**Background**

Small metalworking firms mark serial numbers, codes and logos on trays of mixed parts. They need a floor-standing fibre laser marking machine with an XY stage and a camera that finds the parts. We expect to build 200 a year. We are a general machine builder with machining, sheet-metal, welding and assembly shops. Regional suppliers offer castings, mouldings, extrusions, printed parts, coatings, circuit boards and catalogue components.

**Goals**

- Mark anywhere on a fixture area of 360 x 180 mm without reclamping.
- Take parts up to 90 mm tall. Part height changes a few times a shift.
- Carry 10 kg of fixture and parts.
- Lines no wider than 0.1 mm, placed within 0.2 mm of where the camera finds the part.
- A stage step of 150 mm takes no more than 1 s.
- Duty: one 8-hour shift, 250 days a year, a step about every 10 s.
- One operator loads from the front, with screen, keyboard and controls within reach.

**Constraints**

- Floor space, including stage travel and cables: 1.1 m wide, 1.25 m deep.
- Mass up to 130 kg, for customers' upper floors.
- Supply: one 230 V socket, at most 1 kW.
- Dry workshop, 10 to 35 °C, some metal dust. No water or compressed air.
- The customer provides a closed laser room, so the machine needs no enclosure. It must have an emergency stop, a connection for the room's door interlock, a key switch and an emission warning.
- It must not tip when pushed with a fifth of its weight.
- Works cost about €9,000, for a selling price near €15,000.

## Design

**One lens cannot cover the tray**

A single field 360 mm wide, with the beam deflected 20° each way, needs a lens of 360 / (2 x 0.349) = 516 mm. With an 8 mm beam and a beam quality of 1.5, its spot is 1.27 x 0.00106 x 516 / 8 x 1.5 = 0.13 mm, which is too wide. A 254 mm lens gives 0.064 mm and a field of 175 x 150 mm. So the mirrors mark one field, and a stage steps to the next.

Moving the head instead would take less floor. But it would flex the laser's fibre 720,000 times a year and shake the optics. I move the parts.

**Everything under the desk**

The desk and the stage's travel together take about 950 mm of width. A 300 mm electrics rack beside them would make 1,250 mm, over the limit. Source, computer and electrical panel therefore go inside the desk, 810 x 600 x 730 mm.

A granite top 100 mm thick would weigh 136 kg by itself. I weld the cabinet from 1.5 mm sheet steel with a 3 mm floor and a 2 mm top, stiffened by folded channels: 28 mm deep under the stage, where a keyboard drawer passes, and 52 mm under the column. Four arms of 50 x 8 mm flat bar, welded under the floor, carry the feet outside the cabinet, so that it doesn't tip. With the whole weight on two feet they see about 150 MPa, and the steel yields at 235 MPa. At 200 a year, laser cutting and bending need no press tools. The large outer sheets have their edges brushed before powder coating.

**Two axes from one profile**

X travels 320 mm and Y 200 mm between rubber buffers. Limit switches trip 8 mm earlier at each end. This is more than marking needs, because the stage also brings the plate's centre 174 mm in front of the lens for loading.

Both axes share an extruded 6063 body, 88 mm wide, and the same end plates, bearing blocks and carriages. That is 400 sets a year, enough to justify dies. Milled seats and ribs align the rails. Lids keep falling dust out.

A belt moving 60 mm per turn would be cheaper. But 20 kg on it looks to the motor like 29 times its rotor's inertia, which is hard to settle. A 16 x 10 ball screw brings that to 0.8 times. At 200 mm/s the screw turns at 1,200 rpm.

Stopping within 4 mm, half the overrun, means 5 m/s². That takes 0.18 N m for the load and 0.27 N m for rotor and screw, about 0.45 N m before friction. The NEMA 23 closed-loop stepper gives 0.6 N m at that speed, or 340 N at the nut. Two angular-contact bearings hold the screw at the motor end, and the far end floats.

The worst guide load comes with 10 kg on the plate's front corner. Moments of 22 and 29 N m act over blocks 52 and 54 mm apart, and with the direct weight one X block sees about 525 N. A size-12 block is rated near 2.8 kN dynamic, which gives some 7,600 km against 108 km a year.

The fixture plate is 440 x 248 x 16 mm phenolic laminate. At 8 mm, 100 N at its side edge, 163 mm beyond the pads, would bend it about 1.7 mm, enough to disturb focus. Twice as thick, it bends only 1.7 / 8 = 0.2 mm. It is light, quick to rout and drill for locating pins, and doesn't throw the beam back as bare aluminium would.

**Focus by hand**

A motorised lift needs another motor and driver. For a few changes a shift, the cost aim rules it out. A hand wheel turns a Tr16 x 4 screw, and the head runs on two 20 mm rods in bronze bushes. The thread's slope is 4 / (π x 14) = 0.09, below the usual friction of bronze on steel, so the head stays where it is left. I allow 1 N m with bush friction, which is 32 N on the 31 mm crank.

At the top, the lens hangs 374 mm over the plate. Less the 272 mm working distance, that leaves 102 mm for the part. A stop clamped in the column's back keeps the lights 5 mm off the bare plate, as long as it is let down no further than the lights have been pushed up. It is 44 mm tall, because the monitor arm's foot leaves its screws no room to sit higher. The hand wheel clears the beam housing by 25.5 mm, against the 25 mm of ISO 13854, so fingers aren't crushed.

**A camera that looks down the lens's axis**

A camera beside the lens sees tall parts at a slant. One looking through the scan mirrors sees only a small patch, with colour errors from the laser lens. I hang a box under the lens with a coated plate at 45°: the laser passes, and visible light turns to a camera behind.

Camera and beam share the head, so play in the lift moves both together. Dowels return the box to its place after lens cleaning. Four bar lights hang on slotted brackets.

Optical mounts are milled or turned from 6061, most of them anodised black. Tapped and reamed holes on several faces suit milling at this volume, and no casting tools are needed.

**Power, stop and leads**

An air-cooled 30 W source avoids a chiller. Source 240 W, stage 288 W, scan head 60 W and small loads 29 W make 617 W, or about 710 W before the supplies. Computer, monitor and lights bring the socket to about 910 W.

A two-channel safety relay watches the stop button and the room interlock. It opens two contactors in series, which feed the laser, stage and scanner supplies. The key switch enables the source, and the reset button's ring is the emission warning.

The fibre and scanner leads run in one conduit with bends of about 100 mm radius. They are laid sideways into 8 mm slots with split glands, because the collimator on the fibre's end is 34 mm across. The Y leads roll on the base plate in a clamped loop, without a drag chain.

**Building and servicing it**

The cabinet is welded and coated, then gets its door, drawer and electrics. The stage is built up on the base plate. The console, column, beam housing with scan head, vision box, lights and monitor follow. Source and panel come out through the rear hatch, and each power supply comes off the panel from the front on its own carrier.

**Check against the brief**

- Marking area: met. The plate is covered over 403 x 209 mm between limit switches, or 393 mm wide with the lights right down. Strips of 36 mm at its right and 39 mm at its front stay out of reach, since the travel isn't centred on the lens.
- Part height: met, 102 mm.
- Payload: met. Guides and drives carry 10 kg, and 100 N at the plate's side edge bends the laminate 0.2 mm. Heavy fixtures still sit best over the pads.
- Line width: to be tested; 0.064 mm calculated.
- Placement: to be tested. A 10 N sideways push on the head may move the spot by 0.06 to 0.4 mm, by estimate. The upper figure is twice the limit, so the lift's stiffness must be worked out before release. If it falls short, the bushes must sit further apart or the head be clamped to the rods.
- Step time: met, 150 / 200 + 0.04 = 0.79 s.
- Duty: met for the guide blocks; to be tested for the moving leads.
- Operator's place: missed for the stop button, which lies about 480 mm behind the front edge. The stop, mark and reset buttons must move to the front of the guard that the stage needs, or they would lie behind it; their mounting and leads have to be worked out with it. Screen, drawer and the other controls face the front, but the place is still to be tested: the knee recess is only 210 mm deep, the Y motor stands 231 mm out over the front edge, and the front feet take toe room beside the recess. If knees or toes lack room, the knee wall and the panel behind it must move back.
- Floor space: met, about 950 x 1,100 mm from Y motor to conduit. That leaves 150 mm each way for the guard.
- Mass: to be checked. The parts add up to 120 kg and the cables to about 2 kg. These 122 kg leave 8 kg for the guard.
- Supply: met, about 910 W.
- Surroundings: missed for metal dust, since the fan grilles and vents have no filters. Filter mats must be added, and the cabinet's temperature in a 35 °C room worked out with them. No water or compressed air is used.
- Safety functions: all that the brief names are provided; the stop circuit is to be tested. Guarding is missed: the moving stage can pinch. A fixed guard must enclose its path, with a front gate that cuts the source's enable and, through drivers with a safe torque-off input, both motors; the supplies stay on, so loading costs no restart or homing. Keyboard, mouse and hand wheel are reached with the gate open, and setting up jobs that way is still to be tried. The guard's frame, its opening for the head, the gate's switch and the wiring have to be worked out.
- Tipping: met by estimate, with the head right up and the push 1.35 m above the floor. Under the cabinet's corners, feet 527 mm apart from front to rear would hold at most 0.264 / 1.35 = 0.196 of the weight forward or backward, whichever is weaker, against 0.2 required. To the left, with the loaded stage run out there, it would be 0.237 / 1.35 = 0.18. The cabinet's toe limits how far forward the left foot could stand. So the arms put the front feet 100 mm further forward, the rear ones as far back, and the left ones also as far to the left. The worst case is the stage run forward with 10 kg on the plate's front edge. By the parts' masses, the centre of gravity then lies about 257 mm behind the desk's front edge, and the front feet stand 67 mm before it: (0.257 + 0.067) / 1.35 = 0.24 of the weight. It must still be tried with the loaded stage at each end, and with the guard on.
- Cost: not costed; the parts and shop hours must be priced against the €9,000 first. The hand lift, shared axis parts and untooled sheet metal serve it.

The model that follows has neither the guard, with its gate and drivers, nor the moved buttons, nor the filter mats yet. All three must be added before its release.

design.py (build123d, millimetres) builds the pieces and their assembly, and ends with product, the parts list, where each made piece names the folder of its shop programs. Its other words: bodies: what moves as one, the first standing still; joins: how the copies of a body hold; joints: a tree, each at 0 in the pose drawn; stops: copies that meet at the end of a range; couples: gears, screws, belts and cables; cables: drawn only; order: each copy with the way it comes from, and how far; show: about six seconds of the product at work; carries: the load of its use; yearly: how many are made in a year; spec: the ratings, loads, sizes and flows of such a product; drives: what moves each axis; tools: tool points with their payload; unit: two parts of one bought reducer or screw. Part 1 of 4:

FILE: design.py
"""Desk fibre laser marker with camera and XY stage."""

import math

from build123d import *


# Metric screws: pitch, clearance hole, cap head, counterbore, key
PITCH = {3: 0.5, 4: 0.7, 5: 0.8, 6: 1, 8: 1.25, 12: 1.75}
CLEAR = {3: 3.4, 4: 4.5, 5: 5.5, 6: 6.6, 8: 9, 12: 13.5}
CAP = {3: 5.5, 4: 7, 5: 8.5, 6: 10, 8: 13}
COUNTERBORE = {3: 6.5, 4: 7.5, 5: 9.5, 6: 11}
KEY = {3: 2.5, 4: 3, 5: 4, 6: 5, 8: 6}
CLINCH_HOLE = 5.4  # self-clinching nut M4
WELD_NUT = {6: (11, 5, 0.75), 8: (14, 6.5, 0.9)}  # DIN 929: across flats, height, collar
WELD_HOLE = {6: 8, 8: 10.5}  # DIN 929
LEAD_IN = 0.5
EDGE_BREAK = 0.25  # cut edges that a hand meets: chamfered on the mill, tumbled, or on large sheets brushed
SOCKET_HOLE = 8.2  # IEC 61076-2-104, M8
DOWEL_PRESS, DOWEL_SLIP = 3.98, 4.02  # reamed for ISO 2338 4 m6
DOWEL_L, DOWEL_GRIP, DOWEL_ROOM, DOWEL_PILOT = 12, 7, 6, 3.7
K5 = 0.01  # oversize of a journal in a pressed-on bearing
DIE_R = 0.5  # corners of extrusions that a hand meets
SEAT_STOCK = 0.5  # what an extrusion has to spare on faces that are milled true

# Cabinet; its origin is the front left corner, on the floor
DESK_W, DESK_D, DESK_H = 810, 600, 730
SHEET, DECK = 1.5, 2
UNDERSIDE, FLOOR_T = 51, 3
FLOOR_Z, CEILING = UNDERSIDE + FLOOR_T, DESK_H - DECK
CORNER_R, ARCH_R = 50, 115
KNEE_W, KNEE_D, SOFFIT = 507, 210, 622
TOE_W, TOE_TOP = 138, 121
FEET = [(-55, -72, 45), (775, -62, 135), (0, 660, -45), (775, 660, -135)]  # each with the direction of its arm
FOOT_ARM = (240, 50, 8)  # from the foot to the arm's inner end, width, thickness
FOOT_WASHER = (13, 24, 2.5)  # ISO 7089 M12
FANS = [(413, 484), (413, 228)]
FAN_STUDS = [(y + a, z + b) for y, z in FANS for a in (-52.5, 52.5) for b in (-52.5, 52.5)]  # 120 mm fan, 105 square
GRILLE = [(58, 6), (46, 6), (34, 2), (22, 2), (10, 2)]  # radius and slots of each ring
GRILLE_SLOT, GRILLE_WEB = 6.5, 5
HATCH = (30, 780, 80, 610)
HATCH_SCREWS = [(x, z) for x in (20, 790) for z in (110, 345, 580)] + [(405, 70), (405, 620)]
HATCH_LAP = 18
GLAND_AT, GLAND_HOLE, LAY_IN = (420, 652), 36.5, 8  # M36, with a slot through which fibre and leads are laid in sideways
INLET_AT, INTERLOCK_AT = (720, 665), (650, 665)
INLET_SCREWS = [(INLET_AT[0] + a, INLET_AT[1]) for a in (-20, 20)]  # IEC 60320 C14
GROMMET_AT, GROMMET_HOLE = (391, 555), 50
LEAD_GLAND_AT, LEAD_GLAND_HOLE = (60, 660), 20.5  # M20
STIFFENER_W, STIFFENER_H, JOIST_W, JOIST_H, JOIST_Y, MOUSE_LEAD_X = 40, 28, 60, 52, 312, 655
TIE_Z, TIE_D, TIE_REACH = 690, 42.2, 36

# Door
DOOR = (537, 772, 88, 610)
DOOR_D, DOOR_GAP = 20, 1.6
HINGE_AT, PIN_D, PIN_HOLE, PIN_GRIP, PIN_L = (762, 10), 6, 6.3, 7.7, 11
PIN_HEAD, PIN_GROOVE = (10, 2), (5, 0.75)  # groove for DIN 6799 size 5
LUG_T = 4
LATCH_AT, CAM_Y = (576, 385), 28
CAM, CAM_RAMP, RAMP_ANGLE = (-46, 10, -10, 15), 10, 15  # the ramp draws the door in from 2.7 mm ajar
RAMP_DROP = CAM_RAMP * math.tan(math.radians(RAMP_ANGLE))
DOOR_PAD_X, DOOR_PAD, DOOR_SQUEEZE = 10, (10, 3), 0.5
VENT_D, VENT_PITCH, VENT_COLUMNS = 4.2, (8, 10), 13
VENT_FIELDS = [(x, z, rows) for x in (598.5, 710.5) for z, rows in ((249, 3), (192, 5), (135, 3))]

# Drawer
DRAWER = (99, 761, 655, 707)
DRAWER_X = (DRAWER[0] + DRAWER[1]) / 2
DRAWER_OPEN, DRAWER_TRAVEL, DRAWER_RIM = 22, 180, 15
HANDLE_Z, HANDLE_HOLE = 679, (108, 30)
SLIDE_T, SLIDE_L, SLIDE_Y, SLIDE_Z = 12.7, 250, 140, 678
SLIDE_SCREWS, TRAY_SCREWS = (-80, 80), (-110, 40)
TRAY_Z, TRAY_BACK, KEYBOARD_Y = (659, 695), 230, 72

# Inside the cabinet
SOURCE_AT = (245, 460, 177)
SOURCE_SCREWS = [(a, b) for a in (-150, 150) for b in (-90, 90)]
SOURCE_SHELF = (336, 230, 22)
SOURCE_SHELF_SCREWS = [(SOURCE_AT[0] + a, SOURCE_AT[1] + b) for a in (-180, 180) for b in (-70, 70)]
COMPUTER_AT = (660, 230, FLOOR_Z)
COMPUTER_SCREWS = [(a, b) for a in (-95, 95) for b in (-120, 120)]
PANEL_W, PANEL_H, POST_L = 450, 510, 12
PANEL = Plane((265, KNEE_D + SHEET + POST_L + DECK, 345), x_dir=(-1, 0, 0), z_dir=(0, 1, 0)).location
PANEL_POSTS = [(a, b) for a in (-212, 212) for b in (-244, 244)]
SUPPLIES = {  # place on the panel, length, width, screw, holes
    "Laser supply": ((-100, -170), 215, 115, 4, [(a, b) for a in (-75, 75) for b in (-25, 25)]),
    "Stage supply": ((-100, -42), 215, 115, 4, [(a, b) for a in (-75, 75) for b in (-25, 25)]),
    "Scanner supply": ((135, -180), 129, 97, 3, [(-35, 0), (35, 0)]),
    "Logic supply": ((150, -78), 99, 82, 3, [(-27.5, 0), (27.5, 0)]),
    "Control supply": ((150, 16), 99, 82, 3, [(-27.5, 0), (27.5, 0)]),
}
CARD_AT, CARD_HOLES = (-125, 175), [(a, b) for a in (-74, 74) for b in (-49, 49)]
BOARD_AT, BOARD_SIZE, BOARD_HOLES = (-145, 68), (110, 72), [(a, b) for a in (-50, 50) for b in (-31, 31)]
BOARD_T, BOARD_LIFT = 1.6, 8
BOARD_PLUGS = {"supply": (44, -18), "X sensors": (-40, -29), "Y sensors": (-16, -29), "card": (-36, 28), "safety relay": (30, 28), "upper fan": (10, -29), "lower fan": (21, -29)}
DRIVERS_AT, DRIVER_HOLES = [(-10, 170), (40, 170)], [(0, -56), (0, 56)]
FILTER_AT, FILTER_HOLES = (140, 215), [(-37, 0), (37, 0)]
CONTACTORS_AT, CONTACTOR_HOLES = [(40, 42), (-45, 42)], [(-35, -15), (35, 15)]
CONTACTOR_WAYS = {"L": -15, "N": -5, "mirror": 5, "coil": 15}
RELAY_AT, RELAY_HOLES, RELAY_WAYS = (0, 86), [(-56, 0), (56, 0)], (-7.5, -2.5, 2.5, 7.5)
RELAY_ROWS = [(-43, 75), (-29, 92), (29, 92), (43, 75)]  # place and height of each row of terminals
STRIPS_AT, STRIP_HOLES = {"L": (145, 80), "N": (145, 115), "PE": (145, 150)}, [(-62, 0), (62, 0)]

# Console
CONSOLE_X, CONSOLE_Y, CONSOLE_H, CONSOLE_SLOPE = (484, 804), (430, 570), 60, 35
CONSOLE_SCREWS = [(x, CONSOLE_Y[1] + 13) for x in (510, 644, 778)]
CONSOLE_FACE = Pos(0, CONSOLE_Y[0], DESK_H + SHEET * math.cos(math.radians(CONSOLE_SLOPE))) * Rot(CONSOLE_SLOPE, 0, 0)
BUTTONS, STOP_AT, BUTTON_HOLE = [(530, 66), (583, 66), (636, 66)], (689, 66), 22.3  # IEC 60947-5-1, 22 mm
KEY_AT = (610, 30)
CONTROLS = [*BUTTONS, STOP_AT, KEY_AT]
BREAKER_AT, BREAKER_HOLE = (760, 62), (55, 46)
BREAKER_SCREWS = [(BREAKER_AT[0] + a, BREAKER_AT[1]) for a in (-33, 33)]

# Base plate
BASE, BASE_T = (2, 530, 6, 270), 6
GRID, GRID_START, GRID_COUNT = 25, (27, 27.5), (20, 10)
BASE_ROWS = (40, 240)
BASE_SCREWS = [(x, y) for x in (39.5, 489.5) for y in BASE_ROWS]
SPARE_HOLE = (BASE_SCREWS[0][0], 25)

# Linear modules; x runs from the motor's face, z up from the underside
X_LENGTH, Y_LENGTH = 520, 400
MODULE_W, MODULE_H, MODULE_WALL, MODULE_FLOOR, BODY_H = 88, 66, 3, 9, 42
LID_T, LID_SKIRT, LID_SHOULDER, LID_FLAT = 2.5, 50, 56, 22
LID_SCREWS = (-14, 14)
END_T, AXIS_Z, LEAD = 12, 35, 10
END_SCREWS = [(-37.5, 36.5), (37.5, 36.5), (-34, 5), (0, 5), (34, 5)]
END_DOWELS = [(a, MODULE_FLOOR / 2) for a in (-20, 20)]
MOTOR_PILOT, MOTOR_L = 38.1, 104
MOTOR_SCREWS = [(a * 47.14 / 2, AXIS_Z + b * 47.14 / 2) for a in (-1, 1) for b in (-1, 1)]  # NEMA 23
BLOCK_X, BLOCK_W, BLOCK_TOP, BLOCK_HEEL = (48, 66), 65, 56, 36
BEARING_X = BLOCK_X[0] - 0.2  # the pair stands proud of its bore, so that the retainer clamps it
LOCK_THREAD = (BEARING_X - 8, BEARING_X + 1.5)  # M12 x 1; it ends under the first bearing, so that the locknut preloads the pair
BLOCK_SCREWS = [(x, y) for x in (BLOCK_HEEL + 6, BLOCK_X[1] - 6) for y in (6 - BLOCK_W / 2, BLOCK_W / 2 - 6)]
BLOCK_DOWELS = [((BLOCK_HEEL + BLOCK_X[1]) / 2, y) for _, y in BLOCK_SCREWS[:2]]
COUPLING_X, COUPLING_D, COUPLING_L, COUPLING_HUB = 13, 26, 26, 10
RETAINER_W, RETAINER_T, RETAINER_SCREWS = 40, 3, [(a, AXIS_Z + b) for a in (-15, 15) for b in (-13, 13)]
RETAINER_ROOM = RETAINER_W + 1
RAIL_X, RAIL_Y, RAIL_PITCH, RAIL_END, GUIDE_H = 72, 27, 25, 7.5, 13  # MGN12
RAIL_W, GUIDE_W = 12, 27
RAIL_SEAT, RAIL_DATUM, GUIDE_DATUM = RAIL_Y + 5.5, RAIL_Y - RAIL_W / 2, RAIL_Y - GUIDE_W / 2
RIB_W, RIB_H = 2, 1.5  # each rail is pushed against a rib that is milled with its seat
RAIL_HOLES = {X_LENGTH: 17, Y_LENGTH: 13}
GUIDES = [(a, b) for a in (-26, 26) for b in (-RAIL_Y, RAIL_Y)]
GUIDE_HOLES = [(a, b) for a in (-7.5, 7.5) for b in (-10, 10)]  # MGN12C
INNER_GUIDE_SCREWS = [(x + a, y + b) for x, y in GUIDES for a, b in GUIDE_HOLES if y * b < 0]
OUTER_GUIDE_SCREWS = [(x + a, y + b) for x, y in GUIDES for a, b in GUIDE_HOLES if y * b > 0]
CARRIAGE_L, CARRIAGE_FOOT, CARRIAGE_TOP, PAD_Z, WING_Z = 106, 27, 55, 68, (43, 49)
PAD_SCREWS = [(a, b) for a in (-48, 0, 48) for b in (-51, 51)]
PAD_DOWELS = [(-24, -51), (24, 51)]
NUT_D, NUT_CORE, NUT_FLANGE, BUFFER_T = 28, 27.2, 10, 3  # DIN 69051 nut 16 x 10
NUT_HOLES = [(19 * math.cos(math.radians(a)), AXIS_Z + 19 * math.sin(math.radians(a))) for a in (0, 45, 135, 180, 225, 315)]
NUT_SCREWS = NUT_HOLES[:4]
OVERRUN, SENSOR_PITCH = 8, 28  # from limit switch to buffer: twice the braking distance
SENSOR_FACE = 8.5  # from a flat sensor's screw to its active face, away from its lead
SOCKET_AT = (28, 19)
ADAPTER = (116, 120, 8)
ADAPTER_SCREWS = [(a * GRID / 2, b) for a in (-1, 1) for b in (-30, 30)]
ADAPTER_DOWELS = [(-GRID / 2, 47), (GRID / 2, -47)]
ADAPTER_TAIL = (-22, 8, 112)
CLIP_BASE, CLIP_EYE, CLIP_SCREW = 3, 6.6, (-10, 0)
Y_LEADS = {7: 2.5, 5: -3.5}  # diameter, and place in a clip's eye
TOP_CLIP, TAIL_CLIP, BASE_CLIP = (-52, 25), (-14, 102), (252, 261)
CLIPS = [Pos(*TOP_CLIP, ADAPTER[2]) * Rot(0, 0, 90), Pos(*TAIL_CLIP) * Rot(0, 180, 0), Pos(*BASE_CLIP, BASE_T) * Rot(0, 0, 180)]
CLIP_SCREWS = [clip * Pos(*CLIP_SCREW) for clip in CLIPS]
X_FACE, X_LINE, Y_FACE = 522, 90, -127
STAGE_AT = (270, 111)
X_MODULE = Pos(X_FACE, X_LINE, DESK_H + BASE_T) * Rot(0, 0, 180)
CROSS = Pos(STAGE_AT[0], X_LINE, DESK_H + BASE_T + PAD_Z)
Y_MODULE = Pos(STAGE_AT[0], Y_FACE, DESK_H + BASE_T + PAD_Z + ADAPTER[2]) * Rot(0, 0, 90)
X_BOLTS = [(X_FACE - GRID_START[0] - k * GRID, a * GRID / 2) for k in (3, 7, 16) for a in (-1, 1)]
Y_BOLTS = [(X_LINE - Y_FACE + y, -x) for x, y in ADAPTER_SCREWS]
Y_DOWELS = [(X_LINE - Y_FACE + y, -x) for x, y in ADAPTER_DOWELS]
FIXTURE = (440, 248, 16)
FIXTURE_Z = Y_MODULE.position.Z + PAD_Z
FIXTURE_PIN_D, FIXTURE_DOWEL, FIXTURE_DOWELS = 3.5, 4, [(-y, x) for x, y in PAD_DOWELS]
FIXTURE_PINS = [(x, y) for x in (-200, -180, -160, -130, -105, -85, -30) for y in (-22, 27)] + [
    (-135, 108), (-95, 90), (-105, 70), (-45, 108), (-50, 90), (-60, 70), (-33, 66), (-33, 48), (-65, -22), (-66, 0),
    (17, 68), (17, 50), (22, 30), (50, 87), (50, 66), (46, 22), (-53, -65), (22, 112)]

# Column; its origin is the lift screw's axis, on the desk
COLUMN_AT = (282, 464)  # crank and wheel pass the beam housing with 25 mm for the fingers, ISO 13854
COLUMN = Pos(*COLUMN_AT, DESK_H)
COLUMN_W, COLUMN_X, COVER_X, COLUMN_L = 120, (-15, 28), (-31, -23), 544
FOOT, FOOT_T, CAP_T, COLUMN_WALL = (-119, 52, -114, 62), 12, 16, 4
COLUMN_TOP = FOOT_T + COLUMN_L
FOOT_ROWS, FOOT_LINES = (-107, 40), (-101, 49)
FOOT_BOLTS = [(x, y) for x in FOOT_ROWS for y in FOOT_LINES]
COLUMN_SCREWS = [(x, y) for x in (-9, 21) for y in (-53, 53)]
COVER_SCREWS = [(-27, -44), (-27, 44)]
RODS, ROD_D, ROD_SEATS, BUSH_D, BUSH_L = [(0, -32), (0, 32)], 20, (6, 12), 24, 25
BUSH_PRESS, BUSH_PLAY = 0.04, 0.03  # each pair of bushes is pressed in, then sized in line with a mandrel to 20 F7, as it is drawn
ROD_L, ROD_THREAD = COLUMN_L + sum(ROD_SEATS), 12
ROD_SET_SCREWS = [(y, ROD_SEATS[1] / 2) for _, y in RODS]
CAP_SEAT, CAP_SEAT_DEPTH = 28, 9  # H7 for bearing 6001, whose outer ring slides in and has 0.5 to float
JOURNAL_D, JOURNAL_L, JOURNAL_Z, JOURNAL_RELIEF = 12, 8, COLUMN_TOP + 0.5, 11.8  # the bearing passes the relief freely, and is pressed up to the shoulder
RACE_D, RACE_PLAY, BALL_CIRCLE, BALL_D = 17.1, 0.1, 20, 4.76  # bearing 6001
LIFT_PITCH, LIFT_NUT_D, LIFT_NUT_FLANGE = 4, 22, 8  # Tr16 x 4
LIFT_NUT_SCREWS = [(16 * math.cos(math.radians(a)), 16 * math.sin(math.radians(a))) for a in range(45, 360, 90)]
SHELF_Z, SHELF_T, SLEDGE_L = 476, 10, 73
SHELF, SHELF_STEP = (-154, -2, -106, 84), -68
CHEEK_X, CHEEK_Y, CHEEK_T = -36, 66, 10
SHELF_SCREWS = [(x, a * CHEEK_Y) for x in (-28, -10) for a in (-1, 1)]
GUSSET_L, GUSSET_SCREWS = 42, (-70, -46)
DOG, DOG_DROP, DOG_RANGE = (14, 14, 44), 62, 130  # the lift's lower stop, clamped in a slot of the column's back
DOG_TOP = SHELF_Z - SLEDGE_L - LIFT_NUT_FLANGE - DOG_DROP
DOG_SCREWS = [(0, DOG_TOP - DOG[2] + a) for a in (9, 27)]  # low, to clear the monitor arm's foot
DOG_WASHER = (6.4, 12, 1.6)  # ISO 7089 M6
SCALE_X, SCALE_L, SCALE_T, SCALE_STEP = (-6, 7), 500, 0.8, 5
WHEEL_Z, CRANK_R, CRANK_ANGLE = 576, 31, 148
ARM_Y, ARM_Z, ARM_FOOT, ARM_TUBE, ARM_L = 432, 1098, (96, 80, 4), (20, 40, 2, 3), 285
ARM_SCREWS = [(a, b) for a in (-30, 30) for b in (-30, 30)]
MONITOR_X, MONITOR_SIZE, VESA_T = 563, (440, 39, 290), 3
VESA = [(a, b) for a in (-50, 50) for b in (-50, 50)]  # VESA 100

# Beam housing; its origin is the middle of its lower front edge
BEAM_AT = (171, 305, DESK_H + SHELF_Z + SHELF_T)
BEAM = Pos(*BEAM_AT)
BEAM_W, BEAM_H, BEAM_L, BEAM_END, BEAM_SEAM, BEAM_BEVEL, BEAM_FLOOR = 86, 108, 402, 8, 28, 12, 10
RAY_Z = 46
BEAM_SCREWS = [(-32, 17), (-21, 5), (21, 5), (32, 17)]
HOOD_SCREWS = [(-33.5, 98.5), (33.5, 98.5)]
BEAM_BOLTS = [(a, y) for a in (-20, 20) for y in (102, 217)]
SHELF_SLOTS = [(x + BEAM_AT[0] - COLUMN_AT[0], y + BEAM_AT[1] - COLUMN_AT[1]) for x, y in BEAM_BOLTS]
SCANNER_LEAD_AT, SCANNER_NOTCH, CONDUIT_Z = (14, 91), 12, 33
SCANNER_LEADS = {6: 0, 4: 7}  # signal and supply: diameter, and height in the grommet
COLLIMATOR_D, SADDLES, SADDLE_W, SADDLE_T = 34, (140, 250), 52, 16
SADDLE_SCREWS, CLAMP_SCREWS, CLAMP_GAP = (-12, 12), (-21.5, 21.5), 1
COMBINER_Y, COMBINER, COMBINER_SCREWS = 55, (44, 40, 52), [(-14, 12), (14, -12)]
COMBINER_CELL = (22, 20, 6.8)
POINTER_AT = (-COMBINER_CELL[2] / 2 / math.cos(math.radians(45)), RAY_Z)  # where the glass's coated face crosses the beam
POINTER_D, POINTER_HOLDER, POINTER_GAP = 9, (30, 28, 6), 3.2  # the gap squeezes an O-ring 10 x 4 by 20%
POINTER_SCREWS = [(12 * math.cos(math.radians(a)), 12 * math.sin(math.radians(a))) for a in (90, 210, 330)]
NECK_L, NECK_D, NECK_BORE, NECK_FLANGE, NECK_PILOTS = 55, 36, 14, (56, 8), ((24, 4), (18, 3))
PILOT_PLAY = 0.04
NECK_REAR_SCREWS = [(23, 0), (0, 23), (-23, 0), (0, -23)]
NECK_FRONT_SCREWS = [(a, b) for a in (-9.5, 9.5) for b in (-9.5, 9.5)]
NECK_REAR_DOWEL, NECK_FRONT_DOWEL = (16, -16), (13.5, 0)

# Scan head, vision box and lights; their origin is the lens's axis, on the head's underside
MIRROR_GAP, MIRROR_Z = 13, 26
FIRST_SWING, SECOND_SWING = 8.5, 10  # the first mirror sweeps the spot across the vision box (y), the second along its long side (x)
HEAD_W, HEAD_Y, HEAD_H, HEAD_SEAM = 98, (-62, 48), 96, 52
FLANGE_W, FLANGE_T, FLANGE_Z = 96, 25, (-14, 54)
HEAD = Pos(BEAM_AT[0] + MIRROR_GAP, BEAM_AT[1] - NECK_L - FLANGE_T - HEAD_Y[1], BEAM_AT[2] + RAY_Z - MIRROR_Z)
HEAD_SCREWS = [(x, z) for x in (-40, 32) for z in (7, 46)]
HEAD_DOWELS = [(-38, 20), (24, 20)]
RING_D, RING_H, RING_BORE, RING_SPIGOT, RING_THREAD = 94, 28, 70, (79, 6), (85, 7)  # M79 x 1 and M85 x 1
RING_RELIEF, RING_SKIRT = 2, 90.6
LENS_D, LENS_L, LENS_Z, LENS_GLASS = 90, 35, -11, (80, 20)  # the ring's skirt covers the upper half of the barrel, whose end hangs clear of the vision box's walls
BOX_W, BOX_D, BOX_SIDE, BOX_WALL, BOX_BEVEL = 116, 96, 8, 6, 1
BOX_Z, BRIDGE_T, BOX_FLOOR_T, BRIDGE_TAIL = (-121, -47), 10, 6, 140
BOX_MID = sum(BOX_Z) / 2
BOX_WALL_Y, BOX_WALL_SCREWS = 43, (-60, -94)
BOX_WINDOW, BOX_LEDGE, GLASS_ROOM = (100, 90), 5, (110, 11)
FLARE_H, FLARE_ANGLE = 23, 10  # front and rear wall open downward with the beam
FLARE = FLARE_H * math.tan(math.radians(FLARE_ANGLE))
BRIDGE_SCREWS = [(y, BOX_Z[1] + BRIDGE_T / 2) for y in (-32, 32)]
BOX_SCREWS = [(a * (BOX_W - BOX_SIDE) / 2, y) for a in (-1, 1) for y in (-16, 16)]
FACE_PLATE, FACE_SCREWS = (92, 70, 2.5), [(a, BOX_MID + b) for a in (-40, 40) for b in (-29, 29)]
GLASS, GLASS_SEAT, GLASS_AT, CAMERA_Z = (105, 105, 3), 3, (-6, -86), -82
CHEEK_PLATE_T, CHEEK_UPPER, CHEEK_LOWER = 6, [(65, 30), (65, -6)], [(86, -42), (108, -42)]
FLANGE_DOWELS, BRIDGE_DOWELS = [(CHEEK_UPPER[0][0], z) for z in (38, 14)], [(y, CHEEK_LOWER[0][1]) for y in (62, 130)]
HOLDER_Y, HOLDER_T, HOLDER_W, HOLDER_H, CAMERA_W = 110, 12, 95, 60, 29
HOLDER_SCREWS, CAMERA_SCREWS = [(-24, HOLDER_Y), (24, HOLDER_Y)], [(-10, HOLDER_Y), (10, HOLDER_Y)]
HANGER_W, HANGER_T, HANGER_Z, HANGER_SLOT, HANGER_RANGE = 36, 3, (-200, -34), 4.5, (-40, 90)
HANGER_SCREWS = [(-10, -81), (10, -81)]
HANGER_PAD = 4  # under each hanger, to hold its bend out of the beam
HANGER_X = BOX_W / 2 + HANGER_PAD
ANGLE_X, ANGLE_W, ANGLE_DROP, SIDE_DROP, END_DROP = 144, 28, 31, 16, 20
ANGLE_Z = HANGER_Z[0] + HANGER_T + DECK
LIGHT_L, LIGHT_W, LIGHT_H, LIGHT_HOLE = 244, 22, 34, (5.5, 5)
SIDE_PIVOT, END_PIVOT, SIDE_TILT, END_TILT = 148, 136, 75, 88

# On the desk
DIMMER = Pos(80, 529, DESK_H) * Rot(0, 0, 10)
PAD_AT, PAD = (670, 114), (260, 212, 2)
MOUSE = Pos(722, 96, DESK_H + PAD[2]) * Rot(0, 0, 100)
RULE_AT = (127, 30)

NORMALS = {"+x": (1, 0, 0), "-x": (-1, 0, 0), "+y": (0, 1, 0), "-y": (0, -1, 0), "+z": (0, 0, 1), "-z": (0, 0, -1)}
PLANES = {"x": Plane.YZ, "y": Plane.XZ, "z": Plane.XY}
UP, DOWN = (Align.CENTER, Align.CENTER, Align.MIN), (Align.CENTER, Align.CENTER, Align.MAX)
CUT = Mode.SUBTRACT


# ---------------------------------------------------------------- Features


def on(side, at, points=((0, 0),)):
    """Places on the face that looks toward side; a point gives the other two coordinates, in the order x, y, z."""
    k = "xyz".index(side[1])
    return [Plane((*p[:k], at, *p[k:]), x_dir=(0, 1, 0) if k == 0 else (1, 0, 0), z_dir=NORMALS[side]).location for p in points]


def shifted(points, by):
    return [(x + by[0], y + by[1]) for x, y in points]


def symmetric(half):
    """A whole outline from its right half."""
    return half + [(-p[0], *p[1:]) for p in reversed(half) if p[0]]


def outline(points):
    """A polygon; a third number rounds that corner."""
    with BuildSketch() as sketch:
        Polygon(*[p[:2] for p in points], align=None)
        for x, y, radius in (p for p in points if len(p) == 3):
            fillet(sketch.vertices().sort_by_distance((x, y, 0))[0], radius)
    return sketch.sketch


def rect(u0, u1, v0, v1, radius=None):
    return outline([(*p, radius) if radius else p for p in ((u0, v0), (u1, v0), (u1, v1), (u0, v1))])


def centred(width, height, radius=None, at=(0, 0)):
    return rect(at[0] - width / 2, at[0] + width / 2, at[1] - height / 2, at[1] + height / 2, radius)


def slots(points, length, width, angle=0):
    with BuildSketch() as sketch:
        with Locations(*points):
            SlotCenterToCenter(length, width, rotation=angle)
    return sketch.sketch


def hexagon(across):
    with BuildSketch() as sketch:
        RegularPolygon(across / 2, 6, major_radius=False)
    return sketch.sketch


def folded(points, t, radius=None):
    """The section of a bent sheet whose metal lies left of the line; the inside radius is t unless given."""
    line, radius = [Vector(p) for p in points], radius or t
    ways = [(b - a).normalized() for a, b in zip(line, line[1:])]
    near, far = [], []
    for p, before, after in zip(line, ways[:1] + ways, ways + ways[-1:]):
        q, turn = p + Vector(0, 0, 1).cross(before + after) * (t / (1 + before.dot(after))), before.cross(after).Z
        near.append((p.X, p.Y, radius + t * (turn > 0))[: 2 + (abs(turn) > 1e-6)])
        far.append((q.X, q.Y, radius + t * (turn < 0))[: 2 + (abs(turn) > 1e-6)])
    return outline(near + far[::-1])


def prism(sketch, axis, start, end, mode=Mode.ADD):
    """Extrudes a sketch along an axis, from start to end."""
    way = Vector(NORMALS["+" + axis])
    extrude(Pos(way * start) * (PLANES[axis] * sketch), end - start, dir=way, mode=mode)


def block(x0, x1, y0, y1, z0, z1, mode=Mode.ADD):
    with Locations(((x0 + x1) / 2, (y0 + y1) / 2, (z0 + z1) / 2)):
        Box(abs(x1 - x0), abs(y1 - y0), abs(z1 - z0), mode=mode)


def turned(points):
    """Revolves a half section (radius, z) about z."""
    revolve(Plane.XZ * outline(points), Axis.Z)


def flange(root, out, up, width, leg, t):
    """A right-angled bend with its leg, on the edge whose middle is root, on the inside face."""
    plane = Plane(root, x_dir=out, z_dir=Vector(out).cross(Vector(up)))
    extrude(plane * folded([(-t, -t), (2 * t, -t), (2 * t, leg - t)], t), width / 2, both=True)


def boss(places, d, height):
    with Locations(*places):
        Cylinder(d / 2, height, align=UP)


def bore(places, d, depth, lead=0):
    with Locations(*places):
        Cylinder(d / 2, depth, align=DOWN, mode=CUT)
        if lead:
            Cone(d / 2, d / 2 + lead, lead, align=DOWN, mode=CUT)


def tapped(places, m, depth):
    """A blind thread, drilled three pitches deeper."""
    bore(places, m, depth)
    bore(places, round(m - PITCH[m], 1), depth + 3 * PITCH[m])


def reamed(places, depth=DOWEL_ROOM, d=DOWEL_SLIP):
    """A blind hole for a dowel, drilled 1 mm deeper."""
    bore(places, d, depth)
    bore(places, DOWEL_PILOT, depth + 1)


def counterbored(places, m, depth, sunk):
    bore(places, CLEAR[m], depth)
    bore(places, COUNTERBORE[m], sunk)


def countersunk(places, m, depth):
    """For ISO 10642."""
    bore(places, CLEAR[m], depth, (2.24 * m - CLEAR[m]) / 2)


def screw_heads(places):
    """The sunk socket heads that a bought unit shows."""
    bore(places, 5.5, 1.5)
    for place in places:
        boss([place * Pos(0, 0, -1.5)], 4.5, 1.3)
        extrude(place * hexagon(2), -1.2, mode=CUT)


def pan(x0, x1, z0, z1, y, depth):
    """A face at y with four flanges folded back, relieved at the corners."""
    edge, x, z = 2 * SHEET, (x0 + x1) / 2, (z0 + z1) / 2
    prism(rect(x0 + edge, x1 - edge, z0 + edge, z1 - edge), "y", y, y + SHEET)
    for side, (u, v), width in (("-x", (x0 + edge, z), z1 - z0), ("+x", (x1 - edge, z), z1 - z0), ("-z", (x, z0 + edge), x1 - x0), ("+z", (x, z1 - edge), x1 - x0)):
        flange((u, y + SHEET, v), NORMALS[side], (0, 1, 0), width - 2 * edge, depth, SHEET)


# ---------------------------------------------------------------- Cabinet


EARTHS = {  # each sheet's earth stud: its head, looking inward, and the sheet's thickness
    "Floor": (on("+z", UNDERSIDE, [(470, 400)])[0], FLOOR_T),
    "Door": (on("-x", DOOR[1], [(11.5, 560)])[0], SHEET),
    "Rear panel": (on("-y", DESK_D + SHEET, [(460, 130)])[0], SHEET),
    "Console hood": (on("-y", CONSOLE_Y[1], [(720, 768)])[0], SHEET),
    "Electrical panel": (on("+z", -DECK, [(203, 195)])[0], DECK),
}


def earth_hole(sheet):
    head, t = EARTHS[sheet]
    bore([head * Pos(0, 0, t)], 4, t)


def make_floor():
    with BuildPart() as floor:
        prism(outline([(0, 0, CORNER_R), (TOE_W, 0), (TOE_W, KNEE_D), (KNEE_W, KNEE_D), (KNEE_W, 0), (DESK_W, 0), (DESK_W, DESK_D, 2 * SHEET), (0, DESK_D)]), "z", UNDERSIDE, FLOOR_Z)
        bore(on("+z", FLOOR_Z, SOURCE_SHELF_SCREWS + shifted(COMPUTER_SCREWS, COMPUTER_AT)), CLINCH_HOLE, FLOOR_T)
        earth_hole("Floor")
    return floor.part


def make_foot_arm():
    """Its thread takes a foot outside the cabinet; the rest is welded under the floor"""
    length, width, t = FOOT_ARM
    with BuildPart() as arm:
        prism(rect(-width / 2, length, -width / 2, width / 2, 12), "z", UNDERSIDE - t, UNDERSIDE)
        bore(on("+z", UNDERSIDE), 12, t)
    return arm.part


def grille():
    with BuildSketch() as rings:
        for radius, count in GRILLE:
            with BuildSketch():
                Circle(radius + GRILLE_SLOT / 2)
                Circle(radius - GRILLE_SLOT / 2, mode=CUT)
                with PolarLocations(radius, count):
                    Rectangle(2 * GRILLE_SLOT, GRILLE_WEB, mode=CUT)
    return rings.sketch


def make_front_wrap():
    """Left side, round corner, apron and the pedestal's front, from one sheet."""
    with BuildPart() as wrap:
        prism(folded([(0, DESK_D), (0, 0), (DESK_W, 0)], SHEET, CORNER_R - SHEET), "z", FLOOR_Z, CEILING)
        prism(outline([(0, TOE_TOP), (TOE_W, TOE_TOP), (TOE_W, FLOOR_Z), (KNEE_W, FLOOR_Z), (KNEE_W, SOFFIT, ARCH_R), (0, SOFFIT)]), "y", 0, KNEE_D, CUT)
        prism(rect(DRAWER[0] - 3, DRAWER[1] + 3, DRAWER[2] - 2, DRAWER[3] + 3), "y", 0, SHEET, CUT)
        prism(rect(DOOR[0] - 2, DOOR[1] + 2, DOOR[2] - DOOR_GAP, DOOR[3] + DOOR_GAP), "y", 0, SHEET, CUT)
        for centre in FANS:
            prism(Pos(*centre) * grille(), "x", 0, SHEET, CUT)
    return wrap.part


def make_rear_wrap():
    """Right side and rear wall"""
    with BuildPart() as wrap:
        prism(folded([(DESK_W, SHEET), (DESK_W, DESK_D), (SHEET, DESK_D)], SHEET), "z", FLOOR_Z, CEILING)
        prism(rect(*HATCH, 6), "y", DESK_D - SHEET, DESK_D, CUT)
        prism(centred(28, 32, 2, INLET_AT), "y", DESK_D - SHEET, DESK_D, CUT)
        block(GLAND_AT[0] - LAY_IN / 2, GLAND_AT[0] + LAY_IN / 2, DESK_D - SHEET, DESK_D, HATCH[3], GLAND_AT[1], CUT)
        for points, d in ((HATCH_SCREWS, CLINCH_HOLE), ([GLAND_AT], GLAND_HOLE), (INLET_SCREWS, CLEAR[3]), ([INTERLOCK_AT], SOCKET_HOLE), ([LEAD_GLAND_AT], LEAD_GLAND_HOLE)):
            bore(on("+y", DESK_D, points), d, SHEET)
    return wrap.part


def make_knee_wall():
    with BuildPart() as wall:
        prism(rect(SHEET, KNEE_W + SHEET, FLOOR_Z, SOFFIT + SHEET), "y", KNEE_D, KNEE_D + SHEET)
    return wall.part


def inside_plan():
    return outline([(SHEET, SHEET, CORNER_R - SHEET), (DESK_W, SHEET), (DESK_W, KNEE_D), (SHEET, KNEE_D)])


def make_knee_arch():
    with BuildPart() as arch:
        prism(folded([(SHEET, SOFFIT), (KNEE_W, SOFFIT), (KNEE_W, FLOOR_Z)], SHEET, ARCH_R), "y", SHEET, KNEE_D)
        prism(inside_plan(), "z", 0, DESK_H, Mode.INTERSECT)
    return arch.part


def make_toe_cover():
    with BuildPart() as cover:
        prism(folded([(TOE_W, FLOOR_Z), (TOE_W, TOE_TOP), (SHEET, TOE_TOP)], SHEET), "y", SHEET, KNEE_D)
        prism(inside_plan(), "z", 0, DESK_H, Mode.INTERSECT)
    return cover.part


def make_desk_top():
    with BuildPart() as top:
        prism(outline([(0, 0, CORNER_R), (DESK_W, 0), (DESK_W, DESK_D, 2 * SHEET), (0, DESK_D)]), "z", CEILING, DESK_H)
        prism(rect(CONSOLE_X[0] + 20, CONSOLE_X[1] - 4, CONSOLE_Y[0] + 20, CONSOLE_Y[1] - 12, 8), "z", CEILING, DESK_H, CUT)
        for points, d in ((BASE_SCREWS, CLEAR[6]), (shifted(FOOT_BOLTS, COLUMN_AT), CLEAR[8]), (CONSOLE_SCREWS, CLINCH_HOLE), ([GROMMET_AT], GROMMET_HOLE),
                          ([(X_FACE - x, X_LINE + y) for x, y in X_BOLTS], CLEAR[8])):
            bore(on("+z", DESK_H, points), d, DECK)
    return top.part


def stiffener_section(width, height):
    half = width / 2
    return folded([(half, -height), (half, 0), (-half, 0), (-half, -height)], DECK)


def make_stage_stiffener():
    with BuildPart() as channel:
        prism(stiffener_section(STIFFENER_W, STIFFENER_H), "x", 14, DESK_W - SHEET - 1)
        prism(centred(24, 26, 6, (MOUSE_LEAD_X, -STIFFENER_H)), "y", -STIFFENER_W, STIFFENER_W, CUT)
        bore(on("+z", 0, [(x, 0) for x, y in BASE_SCREWS if y == BASE_ROWS[0]]), WELD_HOLE[6], DECK)
    return channel.part


def make_cross_joist():
    with BuildPart() as channel:
        prism(stiffener_section(JOIST_W, JOIST_H), "x", SHEET + 1, DESK_W - SHEET - 1)
    return channel.part


def make_tie_lug():
    """The leads that come through the desk are tied to it"""
    with BuildPart() as lug:
        prism(outline([(0, -12), (21, -12, 4), (21, 12, 4), (0, 12)]), "y", -LUG_T / 2, LUG_T / 2)
        prism(rect(9, 15, -5, 5, 1), "y", -LUG_T / 2, LUG_T / 2, CUT)
    return lug.part


def make_column_stiffener():
    with BuildPart() as channel:
        prism(stiffener_section(JOIST_W, JOIST_H), "y", JOIST_Y + JOIST_W / 2, DESK_D - SHEET - 1)
        bore(on("+z", 0, [(0, COLUMN_AT[1] + y) for y in FOOT_LINES]), WELD_HOLE[8], DECK)
    return channel.part


def make_rear_panel():
    with BuildPart() as panel:
        prism(rect(HATCH[0] - HATCH_LAP, HATCH[1] + HATCH_LAP, HATCH[2] - HATCH_LAP, HATCH[3] + HATCH_LAP, 5), "y", DESK_D, DESK_D + SHEET)
        prism(slots([(x, z) for x in (520, 610, 700) for z in range(160, 521, 20)], 65, 5), "y", DESK_D, DESK_D + SHEET, CUT)
        bore(on("-y", DESK_D, HATCH_SCREWS), CLEAR[4], SHEET)
        earth_hole("Rear panel")
    return panel.part


def make_door():
    with BuildPart() as door:
        pan(*DOOR, 0, DOOR_D)
        with BuildSketch(Plane.XZ):
            for x, z, rows in VENT_FIELDS:
                with Locations((x, z)):
                    with GridLocations(*VENT_PITCH, VENT_COLUMNS, rows):
                        Circle(VENT_D / 2)
        extrude(amount=-SHEET, mode=CUT)
        bore(on("-y", 0, [LATCH_AT]), 16.2, SHEET)
        bore(on("+z", DOOR[3], [HINGE_AT]) + on("-z", DOOR[2], [HINGE_AT]), PIN_HOLE, SHEET)
        earth_hole("Door")
    return door.part


def make_hinge_lug():
    with BuildPart() as lug:
        prism(outline([(-14, SHEET - HINGE_AT[1]), (14, SHEET - HINGE_AT[1]), (14, 10, 5), (-14, 10, 5)]), "z", 0, LUG_T)
        bore(on("+z", LUG_T), PIN_HOLE, LUG_T)
    return lug.part


def make_hinge_pin():
    r, head, groove = PIN_D / 2, PIN_HEAD[0] / 2, PIN_GROOVE[0] / 2
    with BuildPart() as pin:
        turned([(0, -PIN_HEAD[1]), (head, -PIN_HEAD[1]), (head, 0), (r, 0), (r, PIN_GRIP), (groove, PIN_GRIP), (groove, PIN_GRIP + PIN_GROOVE[1]),
                (r, PIN_GRIP + PIN_GROOVE[1]), (r, PIN_L - LEAD_IN), (r - LEAD_IN, PIN_L), (0, PIN_L)])
    return pin.part


def make_door_keeper():
    """The cam closes behind it, and draws the door's rubber pad onto its nose"""
    left, right, tip = DOOR_PAD_X - DOOR_PAD[0] / 2, DOOR_PAD_X + DOOR_PAD[0] / 2, SHEET + DOOR_PAD[1] - DOOR_SQUEEZE
    with BuildPart() as keeper:
        prism(outline([(-22, SHEET), (-5, SHEET), (-5, DOOR_D + 1, 1.5), (left, DOOR_D + 1, 1.5), (left, tip), (right, tip), (right, CAM_Y, 3), (-22, CAM_Y, 3)]), "z", -LUG_T / 2, LUG_T / 2)
    return keeper.part


def make_latch_cam():
    """Its upper face bears on the keeper"""
    with BuildPart() as cam:
        prism(rect(*CAM, 6), "z", 0, LUG_T)
        prism(centred(7.2, 7.2), "z", 0, LUG_T, CUT)
        prism(outline([(CAM[3] - CAM_RAMP, LUG_T), (CAM[3], LUG_T - RAMP_DROP), (CAM[3], LUG_T)]), "x", *CAM[:2], CUT)
    return cam.part


def make_drawer_front():
    with BuildPart() as front:
        pan(*DRAWER, -DRAWER_OPEN, DRAWER_RIM)
        prism(centred(*HANDLE_HOLE, at=(DRAWER_X, HANDLE_Z)), "y", -DRAWER_OPEN, SHEET - DRAWER_OPEN, CUT)
    return front.part


def make_drawer_tray():
    left, right, (low, high) = DRAWER[0] + SLIDE_T, DRAWER[1] - SLIDE_T, TRAY_Z
    with BuildPart() as tray:
        prism(folded([(left, high), (left, low), (right, low), (right, high)], SHEET), "y", SHEET - DRAWER_OPEN, TRAY_BACK)
        flange((DRAWER_X, TRAY_BACK, low + SHEET), (0, 1, 0), (0, 0, 1), right - left - 8 * SHEET, 16, SHEET)
        holes = [(SLIDE_Y + y, SLIDE_Z) for y in TRAY_SCREWS]
        bore(on("-x", left, holes) + on("+x", right, holes), CLEAR[4], SHEET)
    return tray.part


def make_drawer_rail():
    top = CEILING - STIFFENER_H - SLIDE_Z
    with BuildPart() as rail:
        prism(folded([(0, -18), (0, top), (-20, top)], SHEET), "y", -122, 122)
        bore(on("+x", 0, [(y, 0) for y in SLIDE_SCREWS]), CLINCH_HOLE, SHEET)
    return rail.part


def make_source_shelf():
    half, depth, foot, low = SOURCE_SHELF[0] / 2, SOURCE_SHELF[1], SOURCE_SHELF[2], FLOOR_Z - SOURCE_AT[2]
    with BuildPart() as shelf:
        prism(folded([(half + foot, low + SHEET), (half, low + SHEET), (half, 0), (-half, 0), (-half, low + SHEET), (-half - foot, low + SHEET)], SHEET), "y", -depth / 2, depth / 2)
        bore(on("+z", 0, SOURCE_SCREWS), CLINCH_HOLE, SHEET)
        bore(on("-z", low, [(x - SOURCE_AT[0], y - SOURCE_AT[1]) for x, y in SOURCE_SHELF_SCREWS]), CLEAR[5], SHEET)
    return shelf.part


STANDOFFS = shifted(CARD_HOLES, CARD_AT) + shifted(BOARD_HOLES, BOARD_AT)


def carrier_ears(name):
    return [(way * (SUPPLIES[name][1] / 2 + 7), 0) for way in (-1, 1)]


def supply_carrier(name):
    """A supply is screwed to it from below, and comes off the panel with it from the front"""
    _, length, _, m, holes = SUPPLIES[name]
    with BuildPart() as carrier:
        prism(centred(length + 28, 70, 4), "z", 0, DECK)
        bore(on("-z", 0, holes), CLEAR[m], DECK)
        bore(on("-z", 0, carrier_ears(name)), CLEAR[4], DECK)
    return carrier.part


def make_large_carrier():
    return supply_carrier("Laser supply")


def make_medium_carrier():
    return supply_carrier("Scanner supply")


def make_small_carrier():
    return supply_carrier("Logic supply")


PANEL_UNITS = [("Stepper driver", DRIVERS_AT, DRIVER_HOLES), ("Mains filter", [FILTER_AT], FILTER_HOLES), ("Contactor", CONTACTORS_AT, CONTACTOR_HOLES),
               ("Terminal strip", STRIPS_AT.values(), STRIP_HOLES), ("Safety relay", [RELAY_AT], RELAY_HOLES)]
PANEL_NUTS = [p for name, (at, *_) in SUPPLIES.items() for p in shifted(carrier_ears(name), at)]
PANEL_NUTS += [p for _, places, holes in PANEL_UNITS for at in places for p in shifted(holes, at)]


def make_electrical_panel():
    with BuildPart() as panel:
        prism(centred(PANEL_W, PANEL_H, 5), "z", -DECK, 0)
        bore(on("+z", 0, PANEL_POSTS), CLEAR[5], DECK)
        for at, *_, holes in SUPPLIES.values():
            bore(on("+z", 0, shifted(holes, at)), 10, DECK)
        bore(on("+z", 0, STANDOFFS), 4.2, DECK)
        bore(on("+z", 0, PANEL_NUTS), CLINCH_HOLE, DECK)
        earth_hole("Electrical panel")
    return panel.part


def console_line():
    """The console's outer face from front to back."""
    nose = CONSOLE_FACE.position
    brow = nose.Y + (DESK_H + CONSOLE_H - nose.Z) / math.tan(math.radians(CONSOLE_SLOPE))
    return [(nose.Y, nose.Z), (brow, DESK_H + CONSOLE_H), (CONSOLE_Y[1], DESK_H + CONSOLE_H)]


def make_console_hood():
    with BuildPart() as hood:
        line = console_line() + [(CONSOLE_Y[1], DESK_H + SHEET), (CONSOLE_Y[1] + 22, DESK_H + SHEET)]
        prism(folded(line[::-1], SHEET), "x", CONSOLE_X[0] + SHEET, CONSOLE_X[1] - SHEET)
        bore([CONSOLE_FACE * Pos(*p) for p in CONTROLS], BUTTON_HOLE, SHEET)
        bore([CONSOLE_FACE * Pos(*p) for p in BREAKER_SCREWS], CLEAR[3], SHEET)
        extrude(CONSOLE_FACE * centred(*BREAKER_HOLE, at=BREAKER_AT), SHEET, both=True, mode=CUT)
        bore(on("-z", DESK_H, CONSOLE_SCREWS), CLEAR[4], SHEET)
        earth_hole("Console hood")
    return hood.part


def make_console_end():
    nose, brow, back = console_line()
    with BuildPart() as end:
        prism(outline([(nose[0], DESK_H), (back[0], DESK_H), (*back, 2 * SHEET), (*brow, 2 * SHEET), nose]), "x", 0, SHEET)
    return end.part


def make_button_panel():
    with BuildPart() as panel:
        prism(rect(CONSOLE_X[0] + 8, STOP_AT[0] + 29, 14, 96, 3), "z", 0, 1)
        bore(on("+z", 1, CONTROLS), BUTTON_HOLE, 1)
    return panel.part


# ---------------------------------------------------------------- Stage


def make_base_plate():
    x0, x1, y0, y1 = BASE
    with BuildPart() as plate:
        prism(outline([(x0, y0, 45), (x1, y0, 12), (x1, y1, 12), (x0, y1, 12)]), "z", 0, BASE_T)
        with Locations((*GRID_START, BASE_T)):
            with GridLocations(GRID, GRID, *GRID_COUNT, align=Align.MIN):
                Hole(6 / 2)  # M6
        countersunk(on("+z", BASE_T, BASE_SCREWS), 6, BASE_T)
        countersunk(on("+z", BASE_T, [SPARE_HOLE]), 5, BASE_T)
        bore(CLIP_SCREWS[2:], 4, BASE_T)
    return plate.part


def rail_screws(length):
    return [(RAIL_X + RAIL_END + k * RAIL_PITCH, y) for k in range(0, RAIL_HOLES[length], 2) for y in (-RAIL_Y, RAIL_Y)]


def sensor_places(length):
    """The screws of near limit, home and far limit; the ball nut's flange covers a limit's face all the way to the buffer."""
    near, far = BLOCK_X[1] + BUFFER_T + CARRIAGE_L + OVERRUN, length - END_T - BUFFER_T - OVERRUN
    return [(face - SENSOR_FACE, 0) for face in (near, near + SENSOR_PITCH, far)]


def module_body_section(stock=0):
    side, inner, lip = MODULE_W / 2, MODULE_W / 2 - MODULE_WALL, 11
    seat, crest, outside, inside = MODULE_FLOOR + stock, MODULE_FLOOR + RIB_H, RAIL_DATUM + stock, RAIL_DATUM - RIB_W - stock
    return outline(symmetric([(side, -stock), (side, 6), (side - 1.5, 6), (side - 1.5, 8), (side, 8), (side, BODY_H, DIE_R), (side - lip, BODY_H),
                              (side - lip, BODY_H - lip), (inner, BODY_H - lip), (inner, MODULE_FLOOR, 1), *([(RAIL_SEAT, MODULE_FLOOR), (RAIL_SEAT, seat)] if stock else []),
                              (outside, seat), (outside, crest), (inside, crest), (inside, seat)]))

def module_body(length, bolts, dowels=()):
    with BuildPart() as body:
        prism(module_body_section(), "x", END_T, length - END_T)
        tapped(on("-x", END_T, END_SCREWS) + on("+x", length - END_T, END_SCREWS[:3] + END_SCREWS[4:]), 4, 10)
        tapped(on("+x", length - END_T, END_SCREWS[3:4]), 4, 8)
        bore(on("+z", MODULE_FLOOR, rail_screws(length) + sensor_places(length)), 3, MODULE_FLOOR)
        bore(on("+z", MODULE_FLOOR, BLOCK_SCREWS), 5, MODULE_FLOOR)
        bore(on("+z", MODULE_FLOOR, BLOCK_DOWELS), DOWEL_PRESS, MODULE_FLOOR)
        bore(on("-x", END_T, END_DOWELS) + on("+x", length - END_T, END_DOWELS), DOWEL_SLIP, DOWEL_ROOM)
        counterbored(on("+z", MODULE_FLOOR, bolts), 6, MODULE_FLOOR, 4.5)
        bore(on("-y", -MODULE_W / 2, [SOCKET_AT]), SOCKET_HOLE, MODULE_WALL)
        if dowels:
            bore(on("-z", 0, dowels), DOWEL_SLIP, MODULE_FLOOR)
    return body.part


def make_x_body():
    return module_body(X_LENGTH, X_BOLTS)


def make_y_body():
    return module_body(Y_LENGTH, Y_BOLTS, Y_DOWELS)


def lid_inside(play=0):
    """The right half of the lid's inner face, from the skirt up."""
    slope = math.atan2(MODULE_H - LID_SHOULDER, MODULE_W / 2 - LID_FLAT)
    side = MODULE_W / 2 - LID_T - play
    return [(side, LID_SHOULDER - LID_T * math.tan(math.pi / 4 - slope / 2)), (LID_FLAT - LID_T * math.tan(slope / 2) - play, MODULE_H - LID_T)]


def lid_section():
    side = MODULE_W / 2
    outer = symmetric([(side - LID_T, LID_SKIRT, DIE_R), (side, LID_SKIRT, DIE_R), (side, LID_SHOULDER), (LID_FLAT, MODULE_H), (0.6, MODULE_H), (0, MODULE_H - 0.5)])
    return outline(outer + symmetric(lid_inside())[::-1])


def lid_screws(length):
    return [(x, y) for x in (END_T / 2, length - END_T / 2) for y in LID_SCREWS]


def module_lid(length):
    with BuildPart() as lid:
        prism(lid_section(), "x", 1, length - 1)
        countersunk(on("+z", MODULE_H, lid_screws(length)), 3, LID_T)
    return lid.part


def make_x_lid():
    return module_lid(X_LENGTH)


def make_y_lid():
    return module_lid(Y_LENGTH)


def module_end(inside):
    """The blank of both end plates, with the lid's threads and, at the places inside, the dowels' seats."""
    under = lid_inside(0.3)
    prism(outline(symmetric([(MODULE_W / 2, 0), (MODULE_W / 2, BODY_H - 1), (under[0][0], LID_SKIRT - 2, 8), *under])), "x", 0, END_T)
    tapped(on("+z", MODULE_H - LID_T, [(END_T / 2, y) for y in LID_SCREWS]), 3, 7)
    reamed(inside, DOWEL_GRIP + 1, DOWEL_PRESS)


def make_motor_plate():
    with BuildPart() as plate:
        module_end(on("+x", END_T, END_DOWELS))
        bore(on("-x", 0, [(0, AXIS_Z)]), MOTOR_PILOT, END_T, LEAD_IN)
        bore(on("-x", 0, MOTOR_SCREWS), 4, END_T)
        counterbored(on("-x", 0, END_SCREWS), 4, END_T, 4.5)
    return plate.part


def make_end_plate():
    with BuildPart() as plate:
        module_end(on("-x", 0, END_DOWELS))
        bore(on("-x", 0, [(0, AXIS_Z)]), 26, 9, LEAD_IN)  # bearing 6000, with 1 mm to float
        bore(on("-x", 0, [(0, AXIS_Z)]), 20, 10)
        counterbored(on("+x", END_T, END_SCREWS), 4, END_T, 4.5)
    return plate.part


def make_bearing_block():
    """It bridges the ribs and the sensors' leads; two cheeks beside the retainer lengthen its foot"""
    arch = RAIL_DATUM + 0.5
    with BuildPart() as housing:
        prism(outline(symmetric([(arch, MODULE_FLOOR + 7, 4.5), (arch, MODULE_FLOOR), (BLOCK_W / 2, MODULE_FLOOR), (BLOCK_W / 2, BLOCK_TOP)])), "x", BLOCK_HEEL, BLOCK_X[1])
        block(BLOCK_HEEL, BLOCK_X[0], -RETAINER_ROOM / 2, RETAINER_ROOM / 2, MODULE_FLOOR, BLOCK_TOP, CUT)
        bore(on("-x", BLOCK_X[0], [(0, AXIS_Z)]), 28, BEARING_X + 16 - BLOCK_X[0], LEAD_IN)  # two bearings 7001
        bore(on("+x", BLOCK_X[1], [(0, AXIS_Z)]), 23, 5)
        tapped(on("-x", BLOCK_X[0], RETAINER_SCREWS), 3, 9)
        counterbored(on("+z", BLOCK_TOP, BLOCK_SCREWS), 5, BLOCK_TOP, 5.5)
        reamed(on("-z", MODULE_FLOOR, BLOCK_DOWELS))
    return housing.part


def make_bearing_retainer():
    with BuildPart() as retainer:
        prism(centred(RETAINER_W, 36, 4, (0, AXIS_Z)), "x", BEARING_X - RETAINER_T, BEARING_X)
        bore(on("+x", BEARING_X, [(0, AXIS_Z)]), 24, RETAINER_T)
        bore(on("+x", BEARING_X, RETAINER_SCREWS), CLEAR[3], RETAINER_T)
    return retainer.part


def carriage_section(stock=0):
    seat, pad = MODULE_FLOOR + GUIDE_H, MODULE_W / 2 + 1
    with BuildSketch() as section:
        add(outline(symmetric([(9, seat - 5), (GUIDE_DATUM + stock, seat - 3), (GUIDE_DATUM + stock, seat - stock), (40, seat - stock), (40, CARRIAGE_FOOT), (28, CARRIAGE_FOOT, 2), (28, WING_Z[0], 2), (pad + 12, WING_Z[0]),
                               (pad + 12, PAD_Z + stock), (pad, PAD_Z + stock), (pad, WING_Z[1]), (30, WING_Z[1]), (24, CARRIAGE_TOP)])))
        with Locations((0, AXIS_Z)):
            Circle(NUT_CORE / 2, mode=CUT)
    return section.sketch


def make_carriage():
    with BuildPart() as carriage:
        prism(carriage_section(), "x", -CARRIAGE_L / 2, CARRIAGE_L / 2)
        bore(on("+x", CARRIAGE_L / 2, [(0, AXIS_Z)]), NUT_D, 35, LEAD_IN)
        tapped(on("+x", CARRIAGE_L / 2, NUT_SCREWS), 5, 12.5)
        counterbored(on("+z", CARRIAGE_TOP, INNER_GUIDE_SCREWS), 3, CARRIAGE_TOP, CARRIAGE_TOP - WING_Z[1])
        bore(on("+z", WING_Z[1], OUTER_GUIDE_SCREWS), COUNTERBORE[3], WING_Z[1] - WING_Z[0])  # for the driver
        bore(on("+z", CARRIAGE_FOOT, OUTER_GUIDE_SCREWS), CLEAR[3], CARRIAGE_FOOT)
        tapped(on("+z", PAD_Z, PAD_SCREWS), 5, 10)
        bore(on("+z", PAD_Z, PAD_DOWELS), DOWEL_PRESS, PAD_Z)
    return carriage.part


def make_cross_adapter():
    x, y, t, (left, right, tip) = ADAPTER[0] / 2, ADAPTER[1] / 2, ADAPTER[2], ADAPTER_TAIL
    with BuildPart() as adapter:  # its tail carries the moving end of the Y leads
        prism(outline([(-x, -y, 4), (x, -y, 4), (x, y, 4), (right, y, 8), (right, tip, 4), (left, tip, 4), (left, y, 8), (-x, y, 4)]), "z", 0, t)
        bore(CLIP_SCREWS[:2], 4, t)
        countersunk(on("+z", t, [p for p in PAD_SCREWS if p[0]]), 5, t)
        bore(on("+z", t, ADAPTER_SCREWS), 6, t)
        bore(on("+z", t, PAD_DOWELS), DOWEL_SLIP, t)
        bore(on("+z", t, ADAPTER_DOWELS), DOWEL_PRESS, t)
    return adapter.part


def make_fixture_plate():
    t = FIXTURE[2]
    with BuildPart() as plate:
        prism(centred(*FIXTURE[:2], 10), "z", 0, t)
        countersunk(on("+z", t, [(y, x) for x, y in PAD_SCREWS]), 5, t)
        bore(on("+z", t, FIXTURE_PINS), FIXTURE_PIN_D, t)
        reamed(on("-z", 0, FIXTURE_DOWELS), FIXTURE_DOWEL + 0.5)
    return plate.part


# ---------------------------------------------------------------- Column


def make_column_foot():
    with BuildPart() as foot:
        prism(rect(*FOOT, 5), "z", 0, FOOT_T)
        countersunk(on("+z", FOOT_T, FOOT_BOLTS), 8, FOOT_T)
        bore(on("+z", FOOT_T), 24, 7, LEAD_IN)  # thrust bearing 51100
        bore(on("+z", FOOT_T, RODS), ROD_D, ROD_SEATS[0], LEAD_IN)
        countersunk(on("-z", 0, RODS), 6, FOOT_T)
        counterbored(on("-z", 0, COLUMN_SCREWS), 5, FOOT_T, 5.5)
        counterbored(on("-z", 0, COVER_SCREWS), 4, FOOT_T, 4.5)
    return foot.part


def column_section():
    (mouth, back), side = COLUMN_X, COLUMN_W / 2
    half = [(back, side, 3), (SCALE_X[1] + 0.3, side), (SCALE_X[1] + 0.3, side - SCALE_T), (SCALE_X[0] - 0.3, side - SCALE_T), (SCALE_X[0] - 0.3, side), (mouth, side, DIE_R), (mouth, 48),
            (-3, 48), (-3, side - 4, 2), (15, side - 4, 2), (15, 48), (back - COLUMN_WALL, 44, 2), (back - COLUMN_WALL, 38), (19, 36), (19, 24), (back - COLUMN_WALL, 22)]
    return outline(half + [(p[0], -p[1], *p[2:]) for p in reversed(half)])


def dog_slot():
    low, high = DOG_SCREWS[0][1] - DOG_RANGE, DOG_SCREWS[1][1]
    return slots([(0, (low + high) / 2)], high - low, CLEAR[6], 90)


def make_column():
    with BuildPart() as column:
        prism(column_section(), "z", FOOT_T, COLUMN_TOP)
        tapped(on("-z", FOOT_T, COLUMN_SCREWS) + on("+z", COLUMN_TOP, COLUMN_SCREWS), 5, 16)
        bore(on("+x", COLUMN_X[1], shifted(ARM_SCREWS, (0, ARM_Z - DESK_H))), 5, 9)
        prism(dog_slot(), "x", COLUMN_X[1] - COLUMN_WALL, COLUMN_X[1], CUT)
    return column.part
